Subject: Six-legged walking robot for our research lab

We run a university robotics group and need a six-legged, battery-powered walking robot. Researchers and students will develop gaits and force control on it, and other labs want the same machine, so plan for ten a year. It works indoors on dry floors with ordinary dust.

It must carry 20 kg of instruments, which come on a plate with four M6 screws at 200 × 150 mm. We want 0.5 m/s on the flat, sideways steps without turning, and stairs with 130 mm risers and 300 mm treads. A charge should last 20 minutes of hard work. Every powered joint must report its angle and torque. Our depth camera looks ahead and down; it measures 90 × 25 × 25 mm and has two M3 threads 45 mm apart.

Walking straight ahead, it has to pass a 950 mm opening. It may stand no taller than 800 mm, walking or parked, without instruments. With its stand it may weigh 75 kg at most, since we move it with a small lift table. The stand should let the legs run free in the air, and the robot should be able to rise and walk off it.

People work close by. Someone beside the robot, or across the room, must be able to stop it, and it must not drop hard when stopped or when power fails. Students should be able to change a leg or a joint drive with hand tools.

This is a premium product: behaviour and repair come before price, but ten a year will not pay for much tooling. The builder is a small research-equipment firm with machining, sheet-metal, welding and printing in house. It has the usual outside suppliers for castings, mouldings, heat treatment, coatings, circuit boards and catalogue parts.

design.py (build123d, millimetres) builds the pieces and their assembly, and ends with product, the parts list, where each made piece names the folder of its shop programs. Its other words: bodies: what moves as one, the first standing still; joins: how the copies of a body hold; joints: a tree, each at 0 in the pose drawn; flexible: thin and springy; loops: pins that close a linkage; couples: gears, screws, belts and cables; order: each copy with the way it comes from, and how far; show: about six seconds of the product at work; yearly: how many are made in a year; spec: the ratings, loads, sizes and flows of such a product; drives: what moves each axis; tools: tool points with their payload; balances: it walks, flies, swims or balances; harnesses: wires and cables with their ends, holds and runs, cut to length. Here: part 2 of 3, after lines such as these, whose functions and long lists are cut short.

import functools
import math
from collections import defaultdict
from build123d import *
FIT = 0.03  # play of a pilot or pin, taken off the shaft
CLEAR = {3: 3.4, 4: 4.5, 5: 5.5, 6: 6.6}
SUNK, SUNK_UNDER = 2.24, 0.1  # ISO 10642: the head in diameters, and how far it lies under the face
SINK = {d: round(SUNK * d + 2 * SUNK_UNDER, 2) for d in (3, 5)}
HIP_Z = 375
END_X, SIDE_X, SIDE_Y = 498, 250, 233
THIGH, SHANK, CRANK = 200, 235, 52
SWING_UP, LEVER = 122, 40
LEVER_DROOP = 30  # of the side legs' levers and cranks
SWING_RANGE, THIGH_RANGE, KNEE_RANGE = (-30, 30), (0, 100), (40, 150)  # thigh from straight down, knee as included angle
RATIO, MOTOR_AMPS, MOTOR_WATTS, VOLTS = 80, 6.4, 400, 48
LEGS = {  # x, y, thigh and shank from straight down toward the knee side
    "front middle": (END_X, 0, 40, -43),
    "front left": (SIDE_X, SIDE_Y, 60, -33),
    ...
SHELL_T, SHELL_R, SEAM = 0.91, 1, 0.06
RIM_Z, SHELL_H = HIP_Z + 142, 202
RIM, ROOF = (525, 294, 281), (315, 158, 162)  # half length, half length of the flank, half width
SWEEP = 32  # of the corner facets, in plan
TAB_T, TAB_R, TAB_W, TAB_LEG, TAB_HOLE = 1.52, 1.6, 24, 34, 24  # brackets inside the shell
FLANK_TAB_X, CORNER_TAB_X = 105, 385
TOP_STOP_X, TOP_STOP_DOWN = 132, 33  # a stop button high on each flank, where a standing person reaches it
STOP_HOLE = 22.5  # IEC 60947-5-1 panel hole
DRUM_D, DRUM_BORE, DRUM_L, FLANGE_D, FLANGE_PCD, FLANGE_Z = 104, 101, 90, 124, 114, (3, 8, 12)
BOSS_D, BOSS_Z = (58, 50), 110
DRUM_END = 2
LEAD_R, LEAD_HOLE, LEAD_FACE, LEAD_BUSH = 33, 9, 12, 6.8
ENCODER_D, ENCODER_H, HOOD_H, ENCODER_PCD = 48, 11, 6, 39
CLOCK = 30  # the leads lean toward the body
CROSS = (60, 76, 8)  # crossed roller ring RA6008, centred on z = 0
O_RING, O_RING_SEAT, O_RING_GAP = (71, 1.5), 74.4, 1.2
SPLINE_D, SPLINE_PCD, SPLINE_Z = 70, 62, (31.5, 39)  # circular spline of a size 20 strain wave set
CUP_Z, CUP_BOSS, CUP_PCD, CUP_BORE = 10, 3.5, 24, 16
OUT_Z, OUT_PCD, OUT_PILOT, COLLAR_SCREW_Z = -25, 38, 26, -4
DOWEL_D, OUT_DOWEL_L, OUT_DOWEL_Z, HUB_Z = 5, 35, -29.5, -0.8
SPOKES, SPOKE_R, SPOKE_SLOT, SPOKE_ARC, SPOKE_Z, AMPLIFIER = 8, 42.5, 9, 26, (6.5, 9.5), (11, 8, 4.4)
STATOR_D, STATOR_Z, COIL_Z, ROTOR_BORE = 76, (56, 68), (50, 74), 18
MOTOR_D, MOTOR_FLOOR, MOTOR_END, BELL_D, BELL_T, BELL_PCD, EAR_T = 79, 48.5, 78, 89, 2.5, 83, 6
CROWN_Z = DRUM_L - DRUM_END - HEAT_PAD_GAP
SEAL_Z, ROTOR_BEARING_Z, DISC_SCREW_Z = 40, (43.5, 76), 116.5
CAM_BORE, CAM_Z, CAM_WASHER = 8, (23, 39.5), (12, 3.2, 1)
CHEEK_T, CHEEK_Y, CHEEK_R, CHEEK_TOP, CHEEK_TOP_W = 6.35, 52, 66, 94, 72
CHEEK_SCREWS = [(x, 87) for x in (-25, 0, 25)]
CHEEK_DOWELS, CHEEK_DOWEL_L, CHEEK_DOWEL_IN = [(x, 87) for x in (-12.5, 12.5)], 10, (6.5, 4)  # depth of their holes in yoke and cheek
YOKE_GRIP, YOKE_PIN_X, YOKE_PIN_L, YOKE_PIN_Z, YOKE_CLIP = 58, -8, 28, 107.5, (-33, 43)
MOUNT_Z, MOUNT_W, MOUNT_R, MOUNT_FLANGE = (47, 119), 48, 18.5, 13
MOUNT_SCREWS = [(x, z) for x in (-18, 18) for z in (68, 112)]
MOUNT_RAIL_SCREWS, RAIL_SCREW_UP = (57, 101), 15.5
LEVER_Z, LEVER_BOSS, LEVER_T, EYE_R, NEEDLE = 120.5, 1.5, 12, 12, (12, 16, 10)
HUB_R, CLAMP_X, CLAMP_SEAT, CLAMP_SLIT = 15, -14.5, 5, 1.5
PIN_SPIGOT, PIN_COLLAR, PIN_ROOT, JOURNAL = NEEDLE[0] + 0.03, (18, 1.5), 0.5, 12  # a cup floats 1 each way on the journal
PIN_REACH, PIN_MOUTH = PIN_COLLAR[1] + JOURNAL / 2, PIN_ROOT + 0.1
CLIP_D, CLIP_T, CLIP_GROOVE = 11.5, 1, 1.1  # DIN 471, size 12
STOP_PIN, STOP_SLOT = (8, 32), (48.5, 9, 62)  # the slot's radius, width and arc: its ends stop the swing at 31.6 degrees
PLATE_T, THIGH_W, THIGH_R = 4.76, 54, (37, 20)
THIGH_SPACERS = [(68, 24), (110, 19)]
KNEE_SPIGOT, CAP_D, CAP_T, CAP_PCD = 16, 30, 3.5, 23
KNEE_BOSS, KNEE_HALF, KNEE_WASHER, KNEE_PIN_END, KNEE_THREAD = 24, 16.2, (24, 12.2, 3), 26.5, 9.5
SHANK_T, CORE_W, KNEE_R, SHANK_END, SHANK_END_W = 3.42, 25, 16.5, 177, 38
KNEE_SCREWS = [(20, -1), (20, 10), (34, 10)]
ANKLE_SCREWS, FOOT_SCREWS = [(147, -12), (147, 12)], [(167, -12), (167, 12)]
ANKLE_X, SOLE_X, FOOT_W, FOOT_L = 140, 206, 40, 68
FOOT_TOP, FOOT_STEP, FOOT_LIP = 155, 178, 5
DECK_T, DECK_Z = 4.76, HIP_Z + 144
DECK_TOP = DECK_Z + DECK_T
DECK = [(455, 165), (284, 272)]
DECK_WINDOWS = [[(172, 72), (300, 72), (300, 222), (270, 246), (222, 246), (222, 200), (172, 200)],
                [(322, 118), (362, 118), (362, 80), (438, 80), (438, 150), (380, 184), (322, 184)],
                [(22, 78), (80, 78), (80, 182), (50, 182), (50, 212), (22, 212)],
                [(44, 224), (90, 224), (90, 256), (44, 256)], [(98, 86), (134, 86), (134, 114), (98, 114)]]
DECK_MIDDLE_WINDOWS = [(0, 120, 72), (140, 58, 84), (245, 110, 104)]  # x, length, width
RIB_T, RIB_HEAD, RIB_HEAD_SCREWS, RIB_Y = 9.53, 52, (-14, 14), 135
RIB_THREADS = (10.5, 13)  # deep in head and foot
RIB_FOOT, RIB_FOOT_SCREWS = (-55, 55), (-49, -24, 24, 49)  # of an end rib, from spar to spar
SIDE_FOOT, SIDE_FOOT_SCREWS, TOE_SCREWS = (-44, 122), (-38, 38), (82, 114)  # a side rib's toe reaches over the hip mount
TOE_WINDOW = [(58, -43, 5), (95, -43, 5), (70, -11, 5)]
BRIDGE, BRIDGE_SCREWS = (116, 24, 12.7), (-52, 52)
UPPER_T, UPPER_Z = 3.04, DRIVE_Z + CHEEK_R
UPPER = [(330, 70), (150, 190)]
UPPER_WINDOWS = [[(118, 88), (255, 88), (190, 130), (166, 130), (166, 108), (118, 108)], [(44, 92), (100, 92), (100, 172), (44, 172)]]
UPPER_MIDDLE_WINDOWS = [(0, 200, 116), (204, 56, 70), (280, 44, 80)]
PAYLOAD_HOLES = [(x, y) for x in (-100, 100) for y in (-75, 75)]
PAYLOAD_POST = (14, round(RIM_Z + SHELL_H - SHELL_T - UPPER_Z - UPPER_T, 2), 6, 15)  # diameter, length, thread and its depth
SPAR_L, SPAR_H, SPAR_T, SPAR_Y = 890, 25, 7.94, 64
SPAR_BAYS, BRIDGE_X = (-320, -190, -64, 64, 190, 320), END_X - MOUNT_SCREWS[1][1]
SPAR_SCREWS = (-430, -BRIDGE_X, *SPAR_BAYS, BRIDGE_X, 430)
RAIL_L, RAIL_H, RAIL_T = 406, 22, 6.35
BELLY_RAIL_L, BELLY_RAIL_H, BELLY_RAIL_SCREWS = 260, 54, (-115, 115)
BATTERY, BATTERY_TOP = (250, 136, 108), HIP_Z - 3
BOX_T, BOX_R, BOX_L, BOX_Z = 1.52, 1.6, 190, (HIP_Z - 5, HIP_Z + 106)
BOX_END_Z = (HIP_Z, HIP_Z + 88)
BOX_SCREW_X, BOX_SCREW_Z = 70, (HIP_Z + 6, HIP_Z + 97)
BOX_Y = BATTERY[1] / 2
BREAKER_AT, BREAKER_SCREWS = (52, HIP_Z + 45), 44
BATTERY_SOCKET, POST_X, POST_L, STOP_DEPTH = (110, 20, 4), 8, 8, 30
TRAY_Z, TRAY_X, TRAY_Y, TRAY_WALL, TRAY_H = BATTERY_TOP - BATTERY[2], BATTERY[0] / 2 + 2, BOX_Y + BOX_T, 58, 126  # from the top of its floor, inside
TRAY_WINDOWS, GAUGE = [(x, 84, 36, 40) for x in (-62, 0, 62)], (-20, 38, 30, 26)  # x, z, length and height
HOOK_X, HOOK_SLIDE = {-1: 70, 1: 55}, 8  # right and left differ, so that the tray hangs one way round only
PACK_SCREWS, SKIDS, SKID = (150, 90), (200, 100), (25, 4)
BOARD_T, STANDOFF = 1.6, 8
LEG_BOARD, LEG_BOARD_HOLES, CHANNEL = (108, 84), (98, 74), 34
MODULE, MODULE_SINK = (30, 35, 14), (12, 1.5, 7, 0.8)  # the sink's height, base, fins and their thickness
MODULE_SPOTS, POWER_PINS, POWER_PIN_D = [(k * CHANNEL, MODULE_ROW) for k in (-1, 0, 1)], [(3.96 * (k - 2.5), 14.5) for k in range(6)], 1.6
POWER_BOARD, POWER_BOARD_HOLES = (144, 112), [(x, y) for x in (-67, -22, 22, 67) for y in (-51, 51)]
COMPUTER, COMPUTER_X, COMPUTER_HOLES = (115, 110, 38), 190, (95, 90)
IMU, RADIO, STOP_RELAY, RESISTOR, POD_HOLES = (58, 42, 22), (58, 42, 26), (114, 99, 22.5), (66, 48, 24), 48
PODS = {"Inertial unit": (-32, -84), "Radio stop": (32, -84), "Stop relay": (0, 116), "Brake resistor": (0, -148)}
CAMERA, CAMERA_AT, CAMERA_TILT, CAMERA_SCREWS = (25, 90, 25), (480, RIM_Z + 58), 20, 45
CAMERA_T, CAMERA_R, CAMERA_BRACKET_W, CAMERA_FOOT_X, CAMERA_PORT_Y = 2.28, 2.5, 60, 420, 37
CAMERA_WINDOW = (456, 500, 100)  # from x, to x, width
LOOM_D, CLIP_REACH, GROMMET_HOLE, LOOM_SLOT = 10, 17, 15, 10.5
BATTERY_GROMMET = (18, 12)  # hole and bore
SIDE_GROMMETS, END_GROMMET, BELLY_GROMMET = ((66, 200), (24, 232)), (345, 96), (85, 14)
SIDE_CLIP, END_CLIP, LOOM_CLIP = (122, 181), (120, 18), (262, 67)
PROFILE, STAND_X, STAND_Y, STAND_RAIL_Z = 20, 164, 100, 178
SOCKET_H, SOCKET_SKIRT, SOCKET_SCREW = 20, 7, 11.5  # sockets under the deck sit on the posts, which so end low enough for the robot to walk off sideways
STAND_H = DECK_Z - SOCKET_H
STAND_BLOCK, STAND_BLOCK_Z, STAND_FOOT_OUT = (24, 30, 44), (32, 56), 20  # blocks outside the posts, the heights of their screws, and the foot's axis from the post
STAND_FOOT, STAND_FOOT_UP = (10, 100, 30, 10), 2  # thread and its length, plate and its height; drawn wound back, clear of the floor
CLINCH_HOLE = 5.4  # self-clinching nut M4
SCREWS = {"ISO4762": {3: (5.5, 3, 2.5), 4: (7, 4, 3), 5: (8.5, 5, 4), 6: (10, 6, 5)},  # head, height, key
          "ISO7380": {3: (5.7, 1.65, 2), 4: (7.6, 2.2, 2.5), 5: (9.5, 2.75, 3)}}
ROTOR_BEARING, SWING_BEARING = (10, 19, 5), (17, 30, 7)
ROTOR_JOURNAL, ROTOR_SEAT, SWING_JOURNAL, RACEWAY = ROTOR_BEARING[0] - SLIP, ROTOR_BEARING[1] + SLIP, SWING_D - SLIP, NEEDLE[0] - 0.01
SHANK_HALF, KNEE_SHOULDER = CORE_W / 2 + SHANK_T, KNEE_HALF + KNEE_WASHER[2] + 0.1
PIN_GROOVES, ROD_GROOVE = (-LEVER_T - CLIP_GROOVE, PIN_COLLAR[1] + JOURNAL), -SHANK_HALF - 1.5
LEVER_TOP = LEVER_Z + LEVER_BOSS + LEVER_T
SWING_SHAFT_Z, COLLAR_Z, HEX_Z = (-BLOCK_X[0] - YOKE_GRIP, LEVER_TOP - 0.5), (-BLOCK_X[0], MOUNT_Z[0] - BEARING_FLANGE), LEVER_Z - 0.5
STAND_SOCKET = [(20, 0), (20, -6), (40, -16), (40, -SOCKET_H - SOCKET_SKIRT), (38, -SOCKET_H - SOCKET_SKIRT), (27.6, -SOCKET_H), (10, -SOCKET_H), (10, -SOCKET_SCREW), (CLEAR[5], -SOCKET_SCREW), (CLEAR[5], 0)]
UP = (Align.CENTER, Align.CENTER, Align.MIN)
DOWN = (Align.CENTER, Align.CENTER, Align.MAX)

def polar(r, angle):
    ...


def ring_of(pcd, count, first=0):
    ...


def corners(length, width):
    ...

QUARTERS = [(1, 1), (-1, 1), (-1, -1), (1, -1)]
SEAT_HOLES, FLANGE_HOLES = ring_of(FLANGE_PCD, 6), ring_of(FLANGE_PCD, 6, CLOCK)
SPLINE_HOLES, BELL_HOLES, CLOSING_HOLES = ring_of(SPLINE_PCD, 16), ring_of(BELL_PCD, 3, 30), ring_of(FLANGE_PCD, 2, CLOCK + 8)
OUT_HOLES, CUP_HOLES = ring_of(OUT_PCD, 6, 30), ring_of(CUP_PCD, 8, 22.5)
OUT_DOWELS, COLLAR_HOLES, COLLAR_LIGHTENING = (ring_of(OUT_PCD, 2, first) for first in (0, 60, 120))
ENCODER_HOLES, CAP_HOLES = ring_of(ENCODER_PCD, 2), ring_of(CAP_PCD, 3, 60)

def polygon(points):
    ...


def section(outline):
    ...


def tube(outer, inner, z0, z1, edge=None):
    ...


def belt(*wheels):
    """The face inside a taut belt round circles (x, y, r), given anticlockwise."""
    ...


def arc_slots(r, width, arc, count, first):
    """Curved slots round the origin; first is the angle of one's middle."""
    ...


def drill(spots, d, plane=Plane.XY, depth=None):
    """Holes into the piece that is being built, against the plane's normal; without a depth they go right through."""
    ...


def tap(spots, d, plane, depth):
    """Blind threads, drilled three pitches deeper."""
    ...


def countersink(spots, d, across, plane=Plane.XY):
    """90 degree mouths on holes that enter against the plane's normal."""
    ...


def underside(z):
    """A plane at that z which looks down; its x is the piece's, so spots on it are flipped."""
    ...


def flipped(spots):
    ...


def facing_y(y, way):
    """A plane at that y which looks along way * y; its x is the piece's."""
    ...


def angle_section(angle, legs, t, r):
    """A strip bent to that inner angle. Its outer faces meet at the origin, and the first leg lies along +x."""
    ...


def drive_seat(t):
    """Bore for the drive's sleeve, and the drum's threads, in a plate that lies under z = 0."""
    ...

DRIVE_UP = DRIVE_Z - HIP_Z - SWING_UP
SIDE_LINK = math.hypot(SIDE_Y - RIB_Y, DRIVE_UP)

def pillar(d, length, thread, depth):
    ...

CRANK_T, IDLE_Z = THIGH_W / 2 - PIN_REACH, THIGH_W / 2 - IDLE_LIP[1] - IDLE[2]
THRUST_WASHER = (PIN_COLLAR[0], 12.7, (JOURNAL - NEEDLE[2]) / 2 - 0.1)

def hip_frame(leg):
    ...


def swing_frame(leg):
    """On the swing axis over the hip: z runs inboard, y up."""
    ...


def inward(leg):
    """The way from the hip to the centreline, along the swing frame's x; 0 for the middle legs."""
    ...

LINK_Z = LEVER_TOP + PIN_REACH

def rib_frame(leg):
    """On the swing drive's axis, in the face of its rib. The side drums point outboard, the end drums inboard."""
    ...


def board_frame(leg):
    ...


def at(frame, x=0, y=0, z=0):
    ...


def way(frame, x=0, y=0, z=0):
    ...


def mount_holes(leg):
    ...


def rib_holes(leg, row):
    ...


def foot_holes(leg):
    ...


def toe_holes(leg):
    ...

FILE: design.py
def board_holes(leg):
    return [tuple(at(board_frame(leg), x, y)[:2]) for x, y in corners(*LEG_BOARD_HOLES)]


def grommets(leg):
    """Where the looms of the thigh drive and of the knee drive pass the deck."""
    end, side = (math.copysign(1, v) for v in LEGS[leg][:2])
    if inward(leg):
        return [(end * x, side * y) for x, y in SIDE_GROMMETS[::-inward(leg)]]
    return [(end * END_GROMMET[0], end * s * END_GROMMET[1]) for s in (1, -1)]


def roof_clips(leg):
    """Clips under the upper deck, by the drive whose loom they hold."""
    end, side = (math.copysign(1, v) for v in LEGS[leg][:2])
    loops = {"swing": (SIDE_CLIP, side)} if inward(leg) else {"swing": (END_CLIP, end), "thigh": (LOOM_CLIP, end), "knee": (LOOM_CLIP, -end)}
    return {drive: Plane((end * x, s * (y - CLIP_REACH), UPPER_Z), x_dir=(0, s, 0), z_dir=(0, 0, -1)).location for drive, ((x, y), s) in loops.items()}


def shell_corner(level, which):
    """A corner of the rim or roof in the first quarter: 0 ends the nose, 1 the flank."""
    length, flank, width = level
    z = RIM_Z + SHELL_H * (level is ROOF)
    return Vector(flank, width, z) if which else Vector(length, width - (length - flank) * math.tan(math.radians(SWEEP)), z)


def facet_slope(heading):
    run = (shell_corner(RIM, 1) - shell_corner(ROOF, 1)).dot(Vector(polar(1, heading)))
    return math.degrees(math.atan2(SHELL_H, run))


def tab_frames(x, heading):
    """Where the shell's inner face meets the top of the deck; x points inward."""
    slope, out = math.radians(facet_slope(heading)), Vector(polar(1, heading))
    rim = Vector(x, RIM[2] - max(x - RIM[1], 0) * math.tan(math.radians(SWEEP)))
    foot = rim - out * ((DECK_TOP - RIM_Z) / math.tan(slope) + (SHELL_T + 0.05) / math.sin(slope))
    return [Plane((sx * foot.X, sy * foot.Y, DECK_TOP), x_dir=(-sx * out.X, -sy * out.Y, 0), z_dir=(0, 0, 1)).location for sx, sy in QUARTERS]


FLANK_TABS, CORNER_TABS = tab_frames(FLANK_TAB_X, 90), tab_frames(CORNER_TAB_X, 90 - SWEEP)
BELLY_RAIL_Y = BOX_Y + BOX_T + RIB_T / 2
SPAR_HOLES = [(x, s * SPAR_Y) for s in (-1, 1) for x in SPAR_SCREWS]
BELLY_HOLES = [(x, s * BELLY_RAIL_Y) for s in (-1, 1) for x in BELLY_RAIL_SCREWS]
TAB_HOLES = [tuple(at(frame, TAB_HOLE)[:2]) for frame in FLANK_TABS + CORNER_TABS]
STANDOFF_HOLES = [p for leg in LEGS for p in board_holes(leg)] + POWER_BOARD_HOLES
BRIDGE_HOLES = [(s * BRIDGE_X, y) for s in (-1, 1) for y in BRIDGE_SCREWS]
TOE_HOLES, SOCKET_HOLES = [p for leg in LEGS for p in toe_holes(leg)], corners(2 * STAND_X, 2 * STAND_Y)
DECK_HOLES = {CLEAR[4]: SPAR_HOLES + TAB_HOLES,
              CLEAR[5]: [p for leg in LEGS for p in foot_holes(leg)] + TOE_HOLES + BRIDGE_HOLES + BELLY_HOLES,
              CLEAR[6]: [p for leg in LEGS for p in mount_holes(leg)],
              GROMMET_HOLE: [p for leg in LEGS for p in grommets(leg)],
              BATTERY_GROMMET[0]: [BELLY_GROMMET]}
LOOM_SLOTS = [(SIDE_GROMMETS[0], -20, QUARTERS), (SIDE_GROMMETS[1], 26, QUARTERS), (END_GROMMET, 20, QUARTERS), (BELLY_GROMMET, 30, QUARTERS[:1])]
UNIT_HOLES = [(s * COMPUTER_X + x, y) for s in (-1, 1) for x, y in corners(*COMPUTER_HOLES)] + [(x + s * POD_HOLES / 2, y) for x, y in PODS.values() for s in (-1, 1)]
ROOF_CLIP_HOLES = [tuple(at(clip)[:2]) for leg in LEGS for clip in roof_clips(leg).values()]


# ---------------------------------------------------------------- frame

def deck_blank(outline, windows, middle_windows):
    with BuildSketch() as blank:
        add(polygon([(sx * x, sy * y) for sx, sy in QUARTERS for x, y in outline[::sx * sy]]))
        for window in windows:
            add([polygon([(sx * x, sy * y) for x, y in window]) for sx, sy in QUARTERS], mode=Mode.SUBTRACT)
        fillet(blank.vertices(), 6)
        for x, length, width in middle_windows:
            with Locations(*{(x, 0), (-x, 0)}):
                RectangleRounded(length, width, 8, mode=Mode.SUBTRACT)
    return blank.sketch


def make_deck():
    with BuildPart() as deck:
        extrude(deck_blank(DECK, DECK_WINDOWS, DECK_MIDDLE_WINDOWS), DECK_T)
        with BuildSketch():  # slots for the swing links and the end levers
            with Locations(*corners(2 * (SIDE_X - LINK_Z), 2 * 158)):
                RectangleRounded(18, 72, 5)
            with Locations(*[(s * (END_X - LINK_Z + 6), -s * 31) for s in (-1, 1)]):
                RectangleRounded(34, 50, 7)
        extrude(amount=DECK_T, mode=Mode.SUBTRACT)
        with BuildSketch():  # a loom's plug passes the nearest window, and the loom slips sideways into its grommet's hole
            for (x, y), reach, quarters in LOOM_SLOTS:
                with Locations(*[(sx * (x + reach / 2), sy * y) for sx, sy in quarters]):
                    Rectangle(abs(reach), LOOM_SLOT)
        extrude(amount=DECK_T, mode=Mode.SUBTRACT)
        for d, spots in DECK_HOLES.items():
            drill(spots, d)
        countersink(flipped(TOE_HOLES), CLEAR[5], SINK[5], underside(0))
        drill(STANDOFF_HOLES, 3)
        drill(SOCKET_HOLES, 5)
    return deck.part


def make_upper_deck():
    with BuildPart() as deck:
        extrude(deck_blank(UPPER, UPPER_WINDOWS, UPPER_MIDDLE_WINDOWS), UPPER_T)
        drill([p for leg in LEGS for p in rib_holes(leg, RIB_HEAD_SCREWS)], CLEAR[5])
        drill(UNIT_HOLES, CLEAR[3])
        drill(ROOF_CLIP_HOLES, CLINCH_HOLE)
        drill(PAYLOAD_HOLES, CLEAR[6])
    return deck.part


def make_payload_post():
    """The roof lies on four of these, and the payload bolts to them through it."""
    return pillar(*PAYLOAD_POST)


def rib_plate(foot, foot_screws, tail):
    """Foot is the wheels of the lower outline; tail is the angle at which the crank's stop pin stands."""
    ring = (0, 0, CHEEK_R)
    extrude(belt(ring, (RIB_HEAD / 2, CHEEK_R, 0), (-RIB_HEAD / 2, CHEEK_R, 0), ring, *foot), -RIB_T)
    drive_seat(RIB_T)
    extrude(arc_slots(*STOP_SLOT, 4, tail), RIB_T, both=True, mode=Mode.SUBTRACT)
    for s, row, depth in zip((1, -1), (RIB_HEAD_SCREWS, foot_screws), RIB_THREADS):
        tap([(x, s * RIB_T / 2) for x in row], 5, facing_y(s * CHEEK_R, s), depth)


def make_rib():
    with BuildPart() as rib:
        rib_plate([(x, -CHEEK_R, 0) for x in RIB_FOOT], RIB_FOOT_SCREWS, 0)
    return rib.part


def make_side_rib():
    with BuildPart() as rib:
        rib_plate([*[(x, -CHEEK_R, 0) for x in SIDE_FOOT], (SIDE_FOOT[1] - 4, 16 - CHEEK_R, 4)], SIDE_FOOT_SCREWS + TOE_SCREWS, LEVER_DROOP)
        extrude(belt(*TOE_WINDOW), -RIB_T, mode=Mode.SUBTRACT)
    return rib.part


def make_hip_bridge():
    """Takes the pull of an end link from the hip mount's inner screws to the spars."""
    length, height, t = BRIDGE
    with BuildPart() as bridge:
        with BuildSketch():
            add(polygon([(s * x, y) for s in (1, -1) for x, y in [(length / 2, 0), (length / 2, height / 2), (MOUNT_W / 2, height)][::s]]))
            with Locations((0, height / 2)):
                SlotOverall(22, height / 2, mode=Mode.SUBTRACT)
        extrude(amount=t / 2, both=True)
        drill([(x, 0) for x, _ in MOUNT_SCREWS[1::2]], CLEAR[6], Plane.XZ)
        drill([(x, 0) for x in BRIDGE_SCREWS], 5, Plane.XZ)
    return bridge.part


def make_spar():
    with BuildPart() as spar:
        with BuildSketch():
            Rectangle(SPAR_L, SPAR_H, align=(Align.CENTER, Align.MIN))
            for a, b in zip(SPAR_BAYS, SPAR_BAYS[1:]):
                with Locations(((a + b) / 2, SPAR_H / 2 - 1)), GridLocations((b - a - 8) / 2, 0, 2, 1):
                    SlotOverall((b - a - 8) / 2 - 8, 12, mode=Mode.SUBTRACT)
        extrude(amount=SPAR_T / 2, both=True)
        tap([(x, 0) for x in SPAR_SCREWS], 4, facing_y(0, -1), 9)
    return spar.part


RAIL_HOLES = [(s * (SIDE_X - z), HIP_Z + SWING_UP + RAIL_SCREW_UP - DECK_Z) for s in (-1, 1) for z in MOUNT_RAIL_SCREWS]


def make_side_rail():
    with BuildPart() as rail:
        with BuildSketch():
            RectangleRounded(RAIL_L, RAIL_H, 2, align=(Align.CENTER, Align.MAX))
        extrude(amount=RAIL_T)
        drill(RAIL_HOLES, CLEAR[5])
    return rail.part


BELLY_RAIL_HOLES = [(s * BOX_SCREW_X, BOX_SCREW_Z[1] - DECK_Z) for s in (-1, 1)]


def make_belly_rail():
    with BuildPart() as rail:
        with BuildSketch():
            RectangleRounded(BELLY_RAIL_L, BELLY_RAIL_H, 3, align=(Align.CENTER, Align.MAX))
            RectangleRounded(BELLY_RAIL_L - 50, 2 * (BELLY_RAIL_H - 14), 12, mode=Mode.SUBTRACT)
        extrude(amount=RIB_T / 2, both=True)
        drill(BELLY_RAIL_HOLES, CLEAR[4])
        tap([(x, 0) for x in BELLY_RAIL_SCREWS], 5, facing_y(0, 1), 13)
    return rail.part


BREAKER_HOLES = [(BREAKER_AT[0], BREAKER_AT[1] + s * BREAKER_SCREWS / 2) for s in (-1, 1)]
BOX_NUTS = {side: [(s * x, z) for x, z in zip((hook, BOX_SCREW_X), BOX_SCREW_Z) for s in (-1, 1)] for side, hook in HOOK_X.items()}  # two for the tray, two for the rail
SWITCH_HOLES = {CLINCH_HOLE: BOX_NUTS[-1], 32: [BREAKER_AT], CLEAR[3]: BREAKER_HOLES}
BOX_HOLES = {CLINCH_HOLE: BOX_NUTS[1]}
BOX_FLAT = BOX_L - 2 * (BOX_T + BOX_R) - 4


def box_half(holes):
    """A channel that stands on end: its web hangs the battery tray from the rail, its flanges close the ends."""
    with BuildPart() as half:
        with BuildSketch(Plane.XY.offset(BOX_END_Z[0])):
            RectangleRounded(BOX_L, 2 * (BOX_Y + BOX_T), BOX_R + BOX_T)
            RectangleRounded(BOX_L - 2 * BOX_T, 2 * BOX_Y, BOX_R, mode=Mode.SUBTRACT)
            with Locations((0, -0.5)):
                Rectangle(2 * BOX_L, BOX_L, align=(Align.CENTER, Align.MIN), mode=Mode.SUBTRACT)
        extrude(amount=BOX_END_Z[1] - BOX_END_Z[0])
        with Locations((0, -BOX_Y - BOX_T / 2, BOX_Z[0])):
            Box(BOX_FLAT, BOX_T, BOX_Z[1] - BOX_Z[0], align=UP)
        for d, spots in holes.items():
            drill(spots, d, Plane.XZ)
    return half.part


def make_belly_panel():
    return box_half(BOX_HOLES)


def make_switch_panel():
    return box_half(SWITCH_HOLES)


TRAY_FLAT = [half - BOX_R - BOX_T for half in (TRAY_X, TRAY_Y)]  # half lengths of its bends


def make_battery_tray():
    """Guards the pack and is the body's skid. It is lifted onto four loosened screws and slid home, where it hangs while they are tightened."""
    with BuildPart() as tray:
        for plane, half, flat in ((Plane.YZ, TRAY_Y, TRAY_FLAT[0]), (Plane.XZ, TRAY_X, TRAY_FLAT[1])):
            with BuildSketch(plane), Locations((0, TRAY_WALL)):
                RectangleRounded(2 * (half + BOX_T), 2 * (TRAY_WALL + BOX_T), BOX_R + BOX_T)
                RectangleRounded(2 * half, 2 * TRAY_WALL, BOX_R, mode=Mode.SUBTRACT)
                Rectangle(4 * half, TRAY_H, align=(Align.CENTER, Align.MIN), mode=Mode.SUBTRACT)
            extrude(amount=flat, both=True)
        for side, hook in HOOK_X.items():
            wall = Plane.XZ.offset(-side * (TRAY_Y + BOX_T / 2))
            with BuildSketch(wall), Locations((0, TRAY_H)):
                RectangleRounded(BOX_L, TRAY_H - 20, 3, align=(Align.CENTER, Align.MAX))
            extrude(amount=BOX_T / 2, both=True)
            with BuildSketch(wall):
                for x, z, *size in TRAY_WINDOWS + [GAUGE] * (side < 0):
                    with Locations((x, z)):
                        RectangleRounded(*size, 3)
                with Locations(*[(s * hook - HOOK_SLIDE, BOX_SCREW_Z[0] - TRAY_Z) for s in (-1, 1)]):
                    Rectangle(CLEAR[4], 20, align=(Align.CENTER, Align.MIN))
                    SlotCenterPoint((HOOK_SLIDE / 2, 0), (0, 0), CLEAR[4])
            extrude(amount=BOX_T, both=True, mode=Mode.SUBTRACT)
        drill(corners(*PACK_SCREWS), CLEAR[4])
    return tray.part


CAMERA_FRAME = Pos(CAMERA_AT[0], 0, CAMERA_AT[1]) * Rot(0, CAMERA_TILT, 0)
CAMERA_BACK = (CAMERA_FRAME * Pos(-CAMERA[0] / 2)).position
CAMERA_RISE = (CAMERA_BACK.Z - DECK_TOP) / math.cos(math.radians(CAMERA_TILT))
CAMERA_HEEL = CAMERA_BACK.X - CAMERA_RISE * math.sin(math.radians(CAMERA_TILT))
CAMERA_LEGS = (CAMERA_HEEL - CAMERA_FOOT_X, CAMERA_RISE + 8)
CAMERA_FOOT_HOLES = [(CAMERA_HEEL - END_X + z, x) for x, z in MOUNT_SCREWS[::2]]


def make_camera_bracket():
    with BuildPart() as bracket:
        extrude(angle_section(90 + CAMERA_TILT, CAMERA_LEGS, CAMERA_T, CAMERA_R), CAMERA_BRACKET_W / 2, both=True)
        drill(CAMERA_FOOT_HOLES, CLEAR[6])
        drill([(CAMERA_RISE, s * CAMERA_SCREWS / 2) for s in (-1, 1)], CLEAR[3], Plane(Rot(0, -90 - CAMERA_TILT, 0)))
    return bracket.part


# ---------------------------------------------------------------- shell

@functools.cache
def facets():
    """The outer corners of each flat of the shell, anticlockwise from outside."""
    (a, b), (c, d) = ([shell_corner(level, k) for k in (0, 1)] for level in (RIM, ROOF))
    seam, flats = Vector(d.X, b.Y, b.Z), {}
    turn = lambda points, sx, sy: [Vector(sx * p.X, sy * p.Y, p.Z) for p in points][::sx * sy]
    for q in QUARTERS:
        flats["nose", q] = turn([Vector(a.X, 0, a.Z), a, c, Vector(c.X, 0, c.Z)], *q)
        flats["corner", q] = turn([a, b, d, c], *q)
        flats["gore", q] = turn([b, seam, d], *q)
    for s in (-1, 1):
        flats["flank", s] = turn([d, seam, Vector(-seam.X, seam.Y, seam.Z), Vector(-d.X, d.Y, d.Z)], 1, s)
    flats["roof", 0] = [p for q in QUARTERS for p in turn([c, d], *q)]
    return flats


def normal(flat):
    a, b, c = facets()[flat][:3]
    return (b - a).cross(c - b).normalized()


def trimmed(flat, family):
    """A flat's corners, set back to where its bends begin, and at seams so that the inner edges almost meet."""
    points, n, limits = facets()[flat], normal(flat), []
    for a, b in zip(points, points[1:] + points[:1]):
        spot = a + (b - a) / 4
        other = next((k for k, v in facets().items() if k != flat and any((spot - p).length + (q - spot).length < (q - p).length + 1e-6 for p, q in zip(v, v[1:] + v))), None)
        half = math.tan(math.acos(min(n.dot(normal(other)), 1)) / 2) if other else 0
        limits.append((n.cross(b - a).normalized(), (SHELL_R + SHELL_T) * half if other in family else SHELL_T * half + SEAM / 2 * bool(other)))
    return [p + (u * (s - t * u.dot(v)) + v * (t - s * u.dot(v))) / (1 - u.dot(v) ** 2) for p, (u, s), (v, t) in zip(points, limits[-1:] + limits, limits)]


def shell_bend(flange, family):
    """The ends of the line where the bend to that flange leaves the first flat, and its angle."""
    base, inner = facets()[family[0]], trimmed(family[0], family)
    k = next(k for k in range(len(base)) if base[k - 1] in facets()[flange] and base[k] in facets()[flange])
    a, along = inner[k - 1], (inner[k] - inner[k - 1]).normalized()
    far = [(trimmed(flange, family)[facets()[flange].index(p)] - a).dot(along) for p in (base[k - 1], base[k])]
    return a + along * (max(far[0], 0) + 0.5), a + along * (min(far[1], (inner[k] - a).length) - 0.5), normal(family[0]).get_angle(normal(flange))


def camera_window():
    a, b = shell_corner(RIM, 0), shell_corner(ROOF, 0)
    x0, x1, width = CAMERA_WINDOW
    return [Vector(x, s * width / 2, a.Z + (x - a.X) * (b.Z - a.Z) / (b.X - a.X)) for x, s in ((x0, -1), (x1, -1), (x1, 1), (x0, 1))]


TOP_STOPS = {s: Vector(TOP_STOP_X, s * (ROOF[2] + TOP_STOP_DOWN * (RIM[2] - ROOF[2]) / SHELL_H), RIM_Z + SHELL_H - TOP_STOP_DOWN) for s in (-1, 1)}  # right, left
SHELL_HOLES = {**{("flank", s): [(spot, STOP_HOLE)] for s, spot in TOP_STOPS.items()},
               ("roof", 0): [(Vector(x, y, RIM_Z + SHELL_H), CLEAR[6]) for x, y in PAYLOAD_HOLES]}  # flush plugs shut these while no payload is on


def shell_panel(family):
    with BuildPart() as panel:
        for flat in family:
            extrude(polygon(trimmed(flat, family)), SHELL_T, -normal(flat))
            for centre, d in SHELL_HOLES.get(flat, []):
                drill([(0, 0)], d, Plane(centre + normal(flat), z_dir=normal(flat)), 3)
        for flange in family[1:]:
            (a, b, angle), n = shell_bend(flange, family), normal(family[0])
            revolve(Face(Wire.make_polygon([a, b, b - n * SHELL_T, a - n * SHELL_T])), Axis(a - n * (SHELL_R + SHELL_T), b - a), angle)
        extrude(polygon(camera_window()), 5, both=True, mode=Mode.SUBTRACT)  # in the nose only
    return panel.part


CROWN = [("roof", 0), ("flank", -1), ("flank", 1)]
CORNERS = [[("corner", q), ("nose", q), ("gore", q)] for q in QUARTERS]


def make_shell_crown():
    return shell_panel(CROWN)


def make_shell_front_left():
    return shell_panel(CORNERS[0])


def make_shell_rear_left():
    return shell_panel(CORNERS[1])


def make_shell_rear_right():
    return mirror(make_shell_rear_left(), Plane.XZ)


def make_shell_front_right():
    return mirror(make_shell_front_left(), Plane.XZ)


def shell_tab(heading):
    with BuildPart() as tab:
        extrude(angle_section(facet_slope(heading), (TAB_LEG, TAB_LEG), TAB_T, TAB_R), TAB_W / 2, both=True)
        drill([(TAB_HOLE, 0)], CLINCH_HOLE, Plane.XY.offset(TAB_T), TAB_T)
    return tab.part


def make_flank_bracket():
    return shell_tab(90)


def make_corner_bracket():
    return shell_tab(90 - SWEEP)


# ---------------------------------------------------------------- boards

def bare_board(size, holes):
    with BuildPart() as board:
        Box(*size, BOARD_T, align=UP)
        drill(holes, 3.2)
    return board.part


def make_leg_board():
    with BuildPart() as board:
        add(bare_board(LEG_BOARD, corners(*LEG_BOARD_HOLES)))
        drill([(x + u, y + v) for x, y in MODULE_SPOTS for u, v in POWER_PINS], POWER_PIN_D)
    return board.part


def make_power_board():
    return bare_board(POWER_BOARD, POWER_BOARD_HOLES)


# ---------------------------------------------------------------- stand

SLOT_SIDE = [(9.2, 10), (3.1, 10), (3.1, 8.2), (5.5, 8.2), (5.5, 6.7), (2.7, 3.9)]
PROFILE_OUTLINE = [(x * c - y * s, x * s + y * c) for c, s in ((1, 0), (0, 1), (-1, 0), (0, -1)) for x, y in SLOT_SIDE + [(-x, y) for x, y in SLOT_SIDE[::-1]]]
PROFILE_BORE, PROFILE_THREAD = 4.2, 13
CROSS_RAIL, LONG_RAIL = 2 * STAND_Y - PROFILE, 2 * STAND_X - PROFILE
CROSS_RAIL_Z = (PROFILE / 2, STAND_H - SOCKET_SKIRT - 1 - PROFILE / 2)


def profile(length):
    extrude(polygon(PROFILE_OUTLINE), length)
    drill([(0, 0)], PROFILE_BORE, Plane.XY.offset(length), length)


def make_stand_post():
    with BuildPart() as post:
        profile(STAND_H)
        drill([(0, z) for z in (*CROSS_RAIL_Z, *STAND_BLOCK_Z)], CLEAR[5], Plane.XZ)
        drill([(0, STAND_RAIL_Z)], CLEAR[5], Plane.YZ)
    return post.part


def make_stand_socket():
    with BuildPart() as socket:
        revolve(section(STAND_SOCKET))
    return socket.part


def stand_rail(length):
    with BuildPart() as rail:
        profile(length)
        for z in (length, PROFILE_THREAD):
            drill([(0, 0)], 5, Plane.XY.offset(z), PROFILE_THREAD)
    return rail.part


def make_stand_cross_rail():
    return stand_rail(CROSS_RAIL)


def make_stand_long_rail():
    return stand_rail(LONG_RAIL)


def make_stand_block():
    """Its foot screws down to lift the stand, so that stretched legs still run free."""
    with BuildPart() as block:
        Box(*STAND_BLOCK, align=(Align.CENTER, Align.MIN, Align.CENTER))
        drill([(0, STAND_FOOT_OUT)], STAND_FOOT[0])
        tap([(0, z - sum(STAND_BLOCK_Z) / 2) for z in STAND_BLOCK_Z], 5, facing_y(0, -1), 10)
    return block.part


# ---------------------------------------------------------------- standard parts and bought units

def key_socket(key, top, depth):
    extrude(Pos(0, 0, top) * polygon(ring_of(key / math.cos(math.pi / 6), 6)), -depth, mode=Mode.SUBTRACT)


def make_screw(d, length, standard="ISO4762"):
    head, height, key = SCREWS[standard][d]
    crown = [(head, height, d / 10)] if standard == "ISO4762" else [(head, 0.15 * height), (0.9 * head, 0.42 * height), (0.72 * head, 0.75 * height), (0.48 * head, height)]
    with BuildPart() as screw:
        revolve(section([(0, -length), (d, -length, 0.12 * d), (d, 0), (head, 0), *crown, (0, height)]))
        key_socket(key, height, 0.55 * height)
    return screw.part


def make_sunk_screw(d, length):
    with BuildPart() as screw:
        revolve(section([(0, -length), (d, -length, 0.1 * d), (d, (1 - SUNK) * d / 2), (SUNK * d, 0), (0, 0)]))
        key_socket({3: 2, 5: 3}[d], 0, 0.38 * d)
    return screw.part


def make_set_screw(d, length):
    with BuildPart() as screw:
        revolve(section([(0, -length), (d, -length, 0.12 * d), (d, 0), (0, 0)]))
        key_socket(d / 2, 0, length / 3)
    return screw.part


def make_dowel(d, length):
    with BuildPart() as pin:
        revolve(section([(0, 0), (d, 0, d / 10), (d, length, d / 10), (0, length)]))
    return pin.part


def make_o_ring():
    with BuildPart() as ring:
        Torus(sum(O_RING) / 2, O_RING[1] / 2)
    return ring.part


def make_skid():
    with BuildPart() as skid:
        Cylinder(SKID[0] / 2, SKID[1], align=DOWN)
    return skid.part


def make_stand_foot():
    d, length, plate, height = STAND_FOOT
    with BuildPart() as foot:
        revolve(section([(0, 0), (plate, 0, 0.8), (plate, 4), (16, height), (d, height), (d, height + length, 1), (0, height + length)]))
    return foot.part


def make_inner_ring(bore, outside, width):
    with BuildPart() as ring:
        race = bore + 0.32 * (outside - bore)
        revolve(section([(race, 0), (race, width), (bore, width, 0.3), (bore, 0, 0.3)]))
    return ring.part


def make_outer_ring(bore, outside, width, flange=0):
    with BuildPart() as ring:
        revolve(tube(outside, bore + 0.32 * (outside - bore) + 0.4, 0, width, 0.3))
        if flange:
            revolve(tube(outside + 2.5, outside - 2, 0, flange))
    return ring.part


def make_needle_bearing():
    with BuildPart() as cup:
        revolve(tube(NEEDLE[1], RACEWAY + FIT, 0.1 - NEEDLE[2] / 2, NEEDLE[2] / 2 - 0.1, 0.4))
    return cup.part


def make_circlip():
    with BuildPart() as clip:
        with BuildSketch():
            with Locations((-0.5, 0)):
                Circle(7.3)
            with Locations((7.1, -2.3), (7.1, 2.3)):
                Circle(1.8)
                Circle(0.85, mode=Mode.SUBTRACT)
            Circle(CLIP_D / 2, mode=Mode.SUBTRACT)
            Rectangle(10, 1.2, align=(Align.MIN, Align.CENTER), mode=Mode.SUBTRACT)
        extrude(amount=CLIP_T)
    return clip.part


def make_clinch_nut():
    with BuildPart() as nut:
        revolve(section([(CLINCH_HOLE, -0.9), (CLINCH_HOLE, 0), (7.9, 0), (7.9, 2), (4, 2), (4, -0.9)]))
    return nut.part


def make_standoff():
    with BuildPart() as post:
        with BuildSketch():
            RegularPolygon(2.75, 6, major_radius=False)
        extrude(amount=STANDOFF)
        Cylinder(1.5, 4.5, align=DOWN)
        drill([(0, 0)], 3, Plane.XY.offset(STANDOFF), 6)
    return post.part


CLIP_RISE = LOOM_D / 2 + 1


def make_cable_clip():
    """The screw at the origin, the loop along y."""
    with BuildPart() as clip:  # drawn shut, though its loop unlatches by hand to take the loom
        with BuildSketch(Plane.XZ):
            with Locations((-5, 0)):
                Rectangle(CLIP_REACH + 5, 1, align=Align.MIN)
            with Locations((CLIP_REACH, CLIP_RISE)):
                Circle(CLIP_RISE)
                Circle(LOOM_D / 2, mode=Mode.SUBTRACT)
        extrude(amount=4.5, both=True)
        drill([(0, 0)], 4.3)
    return clip.part


def make_grommet(hole, bore):
    with BuildPart() as grommet:  # drawn without its slit, and in the order ahead of the loom that it is put round
        revolve(section([(hole + 2.5, -2, 1), (hole + 2.5, 0), (hole, 0), (hole, DECK_T), (hole + 4, DECK_T), (hole + 4, DECK_T + 2, 1), (bore, DECK_T + 2), (bore, -2)]))
    return grommet.part


def make_lead_grommet():
    lip = LEAD_FACE - 0.5
    with BuildPart() as grommet:
        revolve(section([(lip, -DRUM_END - 1, 0.5), (lip, -DRUM_END), (LEAD_HOLE, -DRUM_END), (LEAD_HOLE, 0), (lip, 0), (lip, 2, 0.8), (LEAD_BUSH, 2, 0.6), (LEAD_BUSH, -DRUM_END - 1)]))
    return grommet.part


def make_battery():
    x, y, height = BATTERY_SOCKET
    with BuildPart() as pack:
        Box(*BATTERY, align=DOWN)
        fillet(pack.edges(), 7)
        drill(corners(*PACK_SCREWS), 4, underside(-BATTERY[2]), 9)
        with Locations((x, y, height), (-x, y, height)):  # the outlet, and the charging socket
            Box(12, 23, height, align=DOWN)
        with Locations((GAUGE[0], -BOX_Y, GAUGE[1] - BATTERY[2])):
            Box(GAUGE[2] - 3, 2, GAUGE[3] - 3)
    return pack.part


def make_breaker():
    """Its base lies on z = 0; two terminal posts reach through the panel."""
    with BuildPart() as breaker:
        with BuildSketch():
            RectangleRounded(56, 58, 4)
        extrude(amount=26)
        with Locations((0, 0, 26)):
            Box(30, 12, 7, align=UP)
        with Locations((-POST_X, 0), (POST_X, 0)):
            Cylinder(5.5, POST_L, align=DOWN)
        drill([(0, s * BREAKER_SCREWS / 2) for s in (-1, 1)], 3, Plane.XY.offset(8), 8)
    return breaker.part


def make_stop_button():
    with BuildPart() as button:
        revolve(section([(0, -STOP_DEPTH), (20, -STOP_DEPTH), (20, -12), (22, -12), (22, 0), (29, 0), (29, 4), (18, 4), (18, 10), (30, 10), (30, 19), (0, 19)]))
        fillet(button.edges().sort_by(Axis.Z)[-1], 5)
    return button.part


def case(size, holes):
    with BuildPart() as unit:
        with BuildSketch():
            RectangleRounded(*size[:2], 4)
        extrude(amount=size[2])
        drill(holes, 3, Plane.XY.offset(7), 7)
    return unit.part


PORT_Z = 16
PORTS = {"supply": (-42, 8, 5), "bus": (-22, 15, 14), "net": (0, 15, 14), "usb": (24, 15, 7)}  # y, width and height, on the face toward the middle


def make_computer():
    with BuildPart() as computer:
        add(case(COMPUTER, corners(*COMPUTER_HOLES)))
        with Locations((0, 0, COMPUTER[2])), GridLocations(0, 9, 1, 11):
            Box(COMPUTER[0], 5, 7, align=DOWN, mode=Mode.SUBTRACT)
        for y, width, height in PORTS.values():
            with Locations((-COMPUTER[0] / 2, y, PORT_Z)):
                Box(2, width + 2, height + 2)
    return computer.part


def make_pod(size, socket):
    with BuildPart() as pod:
        add(case(size, ring_of(POD_HOLES, 2)))
        with Locations((0, -size[1] / 2, size[2] / 2)):
            Box(socket, 2, 9)
    return pod.part


def make_servo_module():
    with BuildPart() as module:
        Box(*MODULE, align=UP)
    return module.part


def make_heat_sink():
    (width, length, _), (height, base, fins, t) = MODULE, MODULE_SINK
    with BuildPart() as sink:
        Box(width, length, base, align=UP)
        with GridLocations((width - t) / (fins - 1), 0, fins, 1):
            Box(t, length, height, align=UP)
    return sink.part


def make_brake_resistor():
    with BuildPart() as resistor:
        add(case(RESISTOR, ring_of(POD_HOLES, 2)))
        with Locations((0, 0, RESISTOR[2])), GridLocations(0, 7, 1, 6):
            Box(RESISTOR[0], 4, 5, align=DOWN, mode=Mode.SUBTRACT)
    return resistor.part

def make_camera():
    with BuildPart() as camera:
        with BuildSketch(Plane.YZ):
            RectangleRounded(*CAMERA[1:], 4)
        extrude(amount=CAMERA[0] / 2, both=True)
        drill([(y, 0) for y in (-32, -17, 8, 32)], 10, Plane.YZ.offset(CAMERA[0] / 2), 1)
        drill(ring_of(CAMERA_SCREWS, 2), 3, Plane.YZ.offset(5 - CAMERA[0] / 2), 5)
    return camera.part


# ---------------------------------------------------------------- copies, joins and the order of assembly
# Every screw of legs, drives and frame goes in with threadlocker, which is listed as no join

PLACES, BODIES = defaultdict(list), defaultdict(list, frame=[])
JOINS, JOINTS, LOOPS, COUPLES, DRIVES, ORDER = [], [], [], [], [], []
UNITS, HOLDS, BOARDS = {}, {}, {}
HEADING, FLIP = Rot(0, 0, 90), Rot(180, 0, 0)
ABOVE, BELOW = [0, 0, 1], [0, 0, -1]
DECKED = "@upper deck set"  # the boards are wired while they lie open; what belongs to the upper deck is plugged or latched after it


def turned(vector):
    return [round(v, 5) + 0.0 for v in (HEADING * Pos(*vector)).position]


def put(piece, place, body="frame"):
    PLACES[piece].append(HEADING * place)
    BODIES[body].append(f"{piece}-{len(PLACES[piece])}")
    return BODIES[body][-1]


def screws(piece, frame, spots, z, body="frame", up=True):
    return [put(piece, frame * Pos(x, y, z) * (Location() if up else FLIP), body) for x, y in spots]


def bearing(name, place, inner, outer):
    return [put(f"{name} inner ring", place, inner), put(f"{name} outer ring", place, outer)]


def step(copies, source=None, travel=40):
    return {"put": [copies] if isinstance(copies, str) else copies, **({"from": turned(source), "travel": travel} if source else {})}


def led_in(copy, *moves):
    """A step of several straight moves, given from the copy's place outward."""
    return {"put": [copy], "path": [turned(move) for move in moves]}


def group(name, *steps):
    ORDER.append({"group": name, "steps": list(steps)})
    return "@" + name


def join(a, b, how):
    JOINS.append([a, b, how])


def hold(spot, along, **means):
    return {**means, "at": turned(spot), "along": turned(along)}


def hinge(name, on, moves, frame, span=None):
    JOINTS.append({"name": name, "type": "hinge", "on": on, "moves": moves, "at": turned(at(frame)), "axis": turned(way(frame, z=1)), **({"range": list(span)} if span else {})})


def drive_unit(name, frame, clock, fixed, output, turns_with):
    """Builds one drive on the bench, as a closed unit; clock is the angle of its output. Gives the steps that screw it to its cheek or rib."""
    spin, out = f"{name} rotor", frame * Rot(0, 0, clock)
    back, front = way(frame, z=1), way(frame, z=-1)
    shaft, rotor, cam, disc = (put(piece, frame, spin) for piece in ("Rotor shaft", "Rotor", "Wave generator", "Encoder disc"))
    housing, stator, bell, spline, sensor, gauges, ring, nut, drum, encoder = (put(piece, frame, fixed) for piece in (
        "Motor housing", "Stator", "End bell", "Circular spline", "Torque sensor", "Gauge bridge", "Bearing ring", "Ring nut", "Drum", "Encoder"))
    hub, cup, collar = (put(piece, out, output) for piece in ("Output hub", "Flexspline", "Output collar"))
    near, far = (bearing("Rotor bearing", frame * Pos(0, 0, z), spin, fixed) for z in ROTOR_BEARING_Z)
    cross = bearing("Output bearing", frame * Pos(0, 0, -CROSS[2] / 2), output, fixed)
    seal, pad = put("Shaft seal", frame * Pos(0, 0, SEAL_Z), fixed), put("Heat pad", frame * Pos(0, 0, CROWN_Z), fixed)
    spring = put("Wave spring", frame * Pos(0, 0, ROTOR_BEARING_Z[1] + ROTOR_BEARING[2]), fixed)
    dowels = screws("Output dowel", out, OUT_DOWELS, OUT_DOWEL_Z, output)
    for a, b in ((seal, housing), *((dowel, collar) for dowel in dowels)):
        join(a, b, "press")
    for a, b in ((rotor, shaft), (stator, housing), (gauges, sensor), (pad, bell), (near[0], shaft), (far[0], shaft), (near[1], housing)):
        join(a, b, "glue")  # the near bearing takes the wave generator's thrust, 150 N either way
    grommet = put("Lead grommet", frame * Pos(0, LEAD_R, DRUM_L), fixed)
    join(grommet, drum, "snap")
    rotor_set = group(f"{name} rotor set", step(shaft), step(rotor, back, 70), step(near, front, 30), step(far, back, 50))
    collar_set = group(f"{name} collar set", step(collar), step(dowels, back))
    output_set = group(f"{name} output set", step(ring), step(cross, front, 20), step(nut, front, 15), step(hub, back, 15), step(collar_set, front, 20),
                       step(screws("Screw M3x8", out, COLLAR_HOLES, COLLAR_SCREW_Z, output, up=False), front), step(cup, back, 15),
                       step(screws("Screw M5x12", out, CUP_HOLES, CUP_Z + CUP_BOSS, output), back),
                       step(put("Grease seal", frame * Pos(0, 0, SPOKE_Z[0] - O_RING_GAP / 2), fixed), back))
    gauged = group(f"{name} sensor set", step(sensor), step(gauges, back))
    cover = group(f"{name} drum set", step(drum), step(grommet, back, 10))
    unit = group(f"{name} drive", step(housing), step(seal, back, 45), step(stator, back), step(rotor_set, back, 60), step(spring, back, 45), step(bell, back, 50),
                 step(screws("Screw M3x8", frame, BELL_HOLES, MOTOR_END + BELL_T, fixed), back, 15), step(pad, back),
                 step(put("Key", frame, spin), way(frame, x=1), 8), step(cam, front, 25), step(put("Cam washer", frame * Pos(0, 0, CAM_Z[0]) * FLIP, spin), front, 10),
                 step(screws("Screw M3x6", frame, [(0, 0)], CAM_Z[0] - CAM_WASHER[2], spin, up=False), front, 15), step(spline, front, 25), step(gauged, front, 20),
                 step(screws("Screw M3x16", frame, SPLINE_HOLES, SPLINE_Z[0] - 4, fixed, up=False), front, 50), step(output_set, front, 45), step(cover, back, 120),
                 step(screws("Sunk screw M3x12", frame, CLOSING_HOLES, SUNK_UNDER, fixed, up=False), front, 20),
                 step([encoder, disc], back, 20), step(screws("Screw M3x16", frame, ENCODER_HOLES, BOSS_Z + ENCODER_H, fixed), back, 25),
                 step(put("Set screw", frame * Pos(0, (8 - FIT) / 2 + 6, DISC_SCREW_Z) * Rot(-90, 0, 0), spin), way(frame, y=1), 25))
    hinge(spin, fixed, spin, frame * Pos(0, 0, STATOR_Z[0]))
    sense = round(Vector(turned(back)).dot(Vector(next(j["axis"] for j in JOINTS if j["name"] == turns_with))))
    COUPLES.append({"follows": spin, "drive": turns_with, "ratio": -RATIO * sense, "between": [cam, cup], "unit": True})
    UNITS[name] = {"frame": frame, "motor": [stator, rotor], "encoder": encoder, "gauges": gauges}
    return [step(unit, back, 40), step(screws("Screw M4x18", frame, FLANGE_HOLES, FLANGE_Z[2], fixed), back, 25)]


def build_shank(leg, frame):
    body, out, back = f"{leg} shank", way(frame, z=1), way(frame, z=-1)
    knee, ankle = put("Knee block", frame, body), put("Ankle block", frame, body)
    plates = [put("Shank plate", frame * Pos(0, 0, z), body) for z in (-SHANK_HALF, CORE_W / 2)]
    steps = [step(plates[0]), step([knee, ankle], out), step(plates[1], out)]
    for s, source in ((1, out), (-1, back)):
        face = frame if s > 0 else frame * FLIP
        needle = put("Needle bearing", face * Pos(0, 0, KNEE_HALF - 0.2 - NEEDLE[2] / 2), body)
        join(needle, knee, "press")
        steps += [step(needle, source, 15), step(screws("Screw M4x12", frame, KNEE_SCREWS + ANKLE_SCREWS, s * SHANK_HALF, body, s > 0), source, 20),
                  step(put("Foot cheek", face, body), source, 20), step(screws("Screw M4x18", frame, FOOT_SCREWS, s * (SHANK_HALF + FOOT_LIP), body, s > 0), source, 25)]
    pad = put("Foot pad", frame * Plane((SOLE_X, 0, 0), x_dir=(0, 1, 0), z_dir=(1, 0, 0)).location, body)
    join(pad, ankle, "glue")
    return group(f"{leg} lower leg", *steps, step(pad, way(frame, x=1), 25))


def build_link(name, piece, frame, length):
    bar = put(piece, frame, name)
    needles = [put("Needle bearing", frame * Pos(x, 0), name) for x in (0, length)]
    for needle in needles:
        join(needle, bar, "press")
    return group(f"{name} set", step(bar), step(needles, way(frame, z=1), 20))


def circlip(frame, groove, body):
    return put("Circlip", frame * Pos(0, 0, groove + (CLIP_GROOVE - CLIP_T) / 2), body)


def pinned(name, arm, seat, body):
    """An arm with its crank pin pressed in and locked behind; the seat's z runs along the journal."""
    pin = put("Crank pin", seat, body)
    join(pin, arm, "press")
    return group(name, step(arm), step(pin, way(seat, z=1), 20), step(circlip(seat, PIN_GROOVES[0], body), way(seat, z=-1), 5))


def build_leg(leg):
    """A leg from foot to lever. Its plane has x toward the knee side, y up and z toward the knee drive."""
    (thigh_angle, shank_angle), base, swing = LEGS[leg][2:], hip_frame(leg), swing_frame(leg)
    hip, thigh, shank, crank, rod = (f"{leg} {link}" for link in ("hip", "thigh", "shank", "crank", "rod"))
    plane = base * Plane.XZ.location
    upper, throw = plane * Rot(0, 0, thigh_angle - 90), plane * Rot(0, 0, shank_angle - 90)
    lower = upper * Pos(THIGH, 0) * Rot(0, 0, shank_angle - thigh_angle)
    tie = throw * Pos(CRANK, 0) * Rot(0, 0, thigh_angle - shank_angle)
    out, back, inboard = way(plane, z=1), way(plane, z=-1), way(swing, z=1)
    bend = [v - (180 - thigh_angle + shank_angle) for v in KNEE_RANGE]
    lift = [v - thigh_angle for v in THIGH_RANGE]
    hinge(f"{leg} swing", "frame", hip, swing * Pos(0, 0, sum(MOUNT_Z) / 2), SWING_RANGE)
    hinge(thigh, hip, thigh, plane, lift)
    hinge(f"{leg} knee", thigh, shank, lower, bend)
    hinge(crank, hip, crank, plane)
    hinge(rod, crank, rod, tie)
    LOOPS.append({"between": [rod, shank], "at": turned(at(lower, CRANK)), "axis": turned(out)})

    yoke, halves, cheek_screws, cheek_dowels = put("Hip yoke", base, hip), [], [], []
    for drive, face, s, angle, output in (("thigh", plane * Rot(0, 180, 0), -1, 270 - thigh_angle, thigh), ("knee", plane, 1, shank_angle - 90, crank)):
        seat = face * Pos(0, 0, CHEEK_Y)
        halves.append([step(put("Hip cheek", seat, hip)), *drive_unit(f"{leg} {drive}", seat * Rot(0, 0, s * CLOCK), angle - s * CLOCK, hip, output, output)])
        cheek_screws.append(screws("Screw M5x16", seat, CHEEK_SCREWS, 0, hip))
        cheek_dowels.append(screws("Cheek dowel", seat, CHEEK_DOWELS, -CHEEK_T - CHEEK_DOWEL_IN[0], hip))
        for dowel in cheek_dowels[-1]:
            join(dowel, yoke, "press")
        DRIVES.append({"joint": f"{leg} {drive}", "by": UNITS[f"{leg} {drive}"]["motor"], "rated": 44, "peak": 96, "speed": 286, "brake": False, **({"with": thigh} if s > 0 else {})})

    inside = THIGH_W / 2 - PLATE_T
    thigh_half = group(f"{leg} thigh half", *halves[0], step(put("Driven thigh plate", upper * Pos(0, 0, -THIGH_W / 2), thigh), out, 15),
                       step(screws("Screw M5x40", upper, OUT_HOLES, -inside, thigh), out, 45),
                       step([put("Thigh spacer", upper * Pos(*p), thigh) for p in THIGH_SPACERS], out, 15),
                       step(screws("Button screw M4x12", upper, THIGH_SPACERS, -THIGH_W / 2, thigh, up=False), back, 15))
    arm, idle = put("Knee crank", throw * Pos(0, 0, PIN_REACH), crank), put("Idle thigh plate", upper * Pos(0, 0, inside), thigh)
    rings, stud = bearing("Idle bearing", plane * Pos(0, 0, IDLE_Z), crank, thigh), throw * Pos(CRANK, 0, PIN_REACH) * FLIP
    join(rings[0], arm, "glue")
    join(rings[1], idle, "press")
    crank_set = group(f"{leg} crank set", step(idle), step(rings, back, 15), step(pinned(f"{leg} knee arm", arm, stud, crank), back, 15))
    knee_half = group(f"{leg} knee half", *halves[1], step(crank_set, back, 15), step(screws("Screw M5x40", throw, OUT_HOLES, inside, crank, up=False), back, 60),
                      step(build_link(rod, "Knee rod", tie, THIGH), back, 20), step(circlip(stud, PIN_GROOVES[1], crank), back, 5),
                      step([put("Rod spacer", lower * Pos(CRANK, 0) * turn * Pos(0, 0, NEEDLE[2] / 2), shank) for turn in (Location(), FLIP)], way(upper, y=-1), 30),
                      step(build_shank(leg, lower), way(upper, x=1), 50), step(put("Rod pin", lower * Pos(CRANK, 0), shank), out, 45),
                      step(circlip(lower * Pos(CRANK, 0), ROD_GROOVE, shank), back, 5))

    shaft, dowel, mount = put("Swing shaft", swing, hip), put("Dowel", base * Pos(YOKE_PIN_X, 0, YOKE_PIN_Z), hip), put("Hip mount", swing)
    for pressed in (shaft, dowel):
        join(pressed, yoke, "press")
    ends = [bearing("Swing bearing", swing * place, hip, "frame") for place in (Pos(0, 0, COLLAR_Z[1]), Pos(0, 0, LEVER_Z) * FLIP)]
    for _, outer in ends:
        join(outer, mount, "press")
    spacer = put("Hip spacer", swing * Pos(0, 0, COLLAR_Z[1] + SWING_BEARING[2]), hip)
    mount_set = group(f"{leg} mount set", step(mount), step(ends[0], way(swing, z=-1), 15), step(spacer, inboard, 75), step(ends[1], inboard, 15))
    knee, hub = upper * Pos(THIGH, 0), swing * Pos(0, 0, LEVER_Z + LEVER_BOSS) * Rot(0, 0, lever_angle(leg))
    lever_set = pinned(f"{leg} lever set", put("Side lever" if inward(leg) else "End lever", hub, hip), lever_stud(leg), hip)
    return group(f"{leg} leg", step(yoke), step(shaft, inboard, 80), step(dowel, ABOVE), step(cheek_dowels[0], back, 15), step(cheek_dowels[1], out, 15),
                 step(knee_half, out, 70), step(cheek_screws[1], out, 20), step(thigh_half, back, 70), step(cheek_screws[0], back, 20),
                 step(screws("Button screw M4x12", upper, THIGH_SPACERS, THIGH_W / 2, thigh), out, 15),
                 step([put("Knee washer", knee * turn * Pos(0, 0, KNEE_SHOULDER - KNEE_WASHER[2]), thigh) for turn in (Location(), FLIP)], way(lower, x=-1)),
                 step(put("Knee pin", knee, thigh), out, 65), step(screws("Button screw M3x8", knee, CAP_HOLES, THIGH_W / 2 + CAP_T, thigh), out, 15),
                 step(put("Knee cap", knee * FLIP, thigh), back, 20), step(put("Sunk screw M5x12", knee * FLIP * Pos(0, 0, THIGH_W / 2 + CAP_T - SUNK_UNDER), thigh), back, 20),
                 step(screws("Button screw M3x8", knee * FLIP, CAP_HOLES, THIGH_W / 2 + CAP_T, thigh), back, 15),
                 step(mount_set, inboard, 100), step(lever_set, inboard, 20),
                 step(put("Lever washer", swing * Pos(0, 0, LEVER_TOP), hip), inboard, 10), step(put("Screw M6x16", swing * Pos(0, 0, LEVER_TOP + 1.6), hip), inboard, 20),
                 step(put("Screw M5x16", hub * Pos(CLAMP_X, CLAMP_SEAT, LEVER_T / 2) * Rot(-90, 0, 0), hip), way(hub, y=1), 25))


def lever_stud(leg):
    return swing_frame(leg) * Rot(0, 0, lever_angle(leg)) * Pos(LEVER, 0, LEVER_TOP)


def lever_angle(leg):
    return {1: -LEVER_DROOP, -1: 180 + LEVER_DROOP, 0: 0}[inward(leg)]


def build_swing_drive(leg):
    """The rib with its drive, crank and link, and the steps that stand it on the deck.
    Two washers guide the link at the crank; its other eye floats on the lever's pin, and takes up what the deck's holes are out."""
    rib, swing, side = rib_frame(leg), swing_frame(leg), inward(leg)
    crank, bar, front = f"{leg} swing crank", f"{leg} swing link", way(rib, z=-1)
    angle, clock = (180 - lever_angle(leg), -90 * side) if side else (lever_angle(leg), CLOCK)
    hinge(crank, "frame", crank, rib)
    throw = rib * Rot(0, 0, angle) * Pos(0, 0, OUT_Z - LEVER_T)
    stud = throw * Pos(LEVER, 0) * FLIP
    eye = swing * Pos(*polar(LEVER, lever_angle(leg)), LINK_Z) * Rot(0, 0, math.degrees(math.atan2(DRIVE_UP, side * (SIDE_Y - RIB_Y))))
    length = SIDE_LINK if side else DRIVE_UP
    arm, stop = put("Swing crank", throw, crank), put("Stop pin", throw * Pos(-STOP_SLOT[0], 0), crank)
    join(stop, arm, "press")
    arm_set = group(f"{leg} swing crank set", step(pinned(f"{leg} swing arm", arm, stud, crank)), step(stop, way(rib, z=1), 20))
    washers = [put("Thrust washer", stud * Pos(0, 0, z), crank) for z in (PIN_COLLAR[1], PIN_GROOVES[1] - THRUST_WASHER[2])]
    plate = put("Side rib" if side else "Rib", rib * Pos(0, 0, -RIB_T) * Rot(0, 180, 0) if side < 0 else rib)
    station = group(f"{leg} rib set", step(plate), *drive_unit(f"{leg} swing", rib * Rot(0, 0, clock), angle - clock, "frame", crank, crank),
                    step(arm_set, front, 15), step(screws("Screw M5x40", throw, OUT_HOLES, LEVER_T - PLATE_T, crank, up=False), front, 55),
                    step(washers[0], front, 20), step(build_link(bar, "Side link" if side else "End link", eye, length), front, 20), step(washers[1], front, 10),
                    step(circlip(stud, PIN_GROOVES[1], crank), front, 5))
    DRIVES.append({"joint": f"{leg} swing", "by": UNITS[f"{leg} swing"]["motor"], "rated": 40, "peak": 80, "speed": 172, "brake": False})
    hinge(bar, crank, bar, eye * Pos(length, 0))
    LOOPS.append({"between": [bar, f"{leg} hip"], "at": turned(at(eye)), "axis": turned(way(swing, z=1))})
    bolts = screws("Screw M5x16", Location(), foot_holes(leg), DECK_Z, up=False) + screws("Sunk screw M5x16", Location(), toe_holes(leg), DECK_Z + SUNK_UNDER, up=False)
    return [step(station, way(swing, 0.6 * side, 1), 90), step(bolts, BELOW, 20)]


def belly_wall(side):
    """On the inner face of a belly panel, with z outward."""
    return Rot(0, 0, 90 + 90 * side) * Plane.XZ.offset(BOX_Y).location


BUTTONS = [Plane(spot, x_dir=(1, 0, 0), z_dir=normal(("flank", s))).location for s, spot in TOP_STOPS.items()]


def stop_button(frame, panel):
    return [step(put("Stop button", frame), way(frame, z=1)), step(put("Button nut", frame * Pos(0, 0, -panel) * FLIP), way(frame, z=-1))]
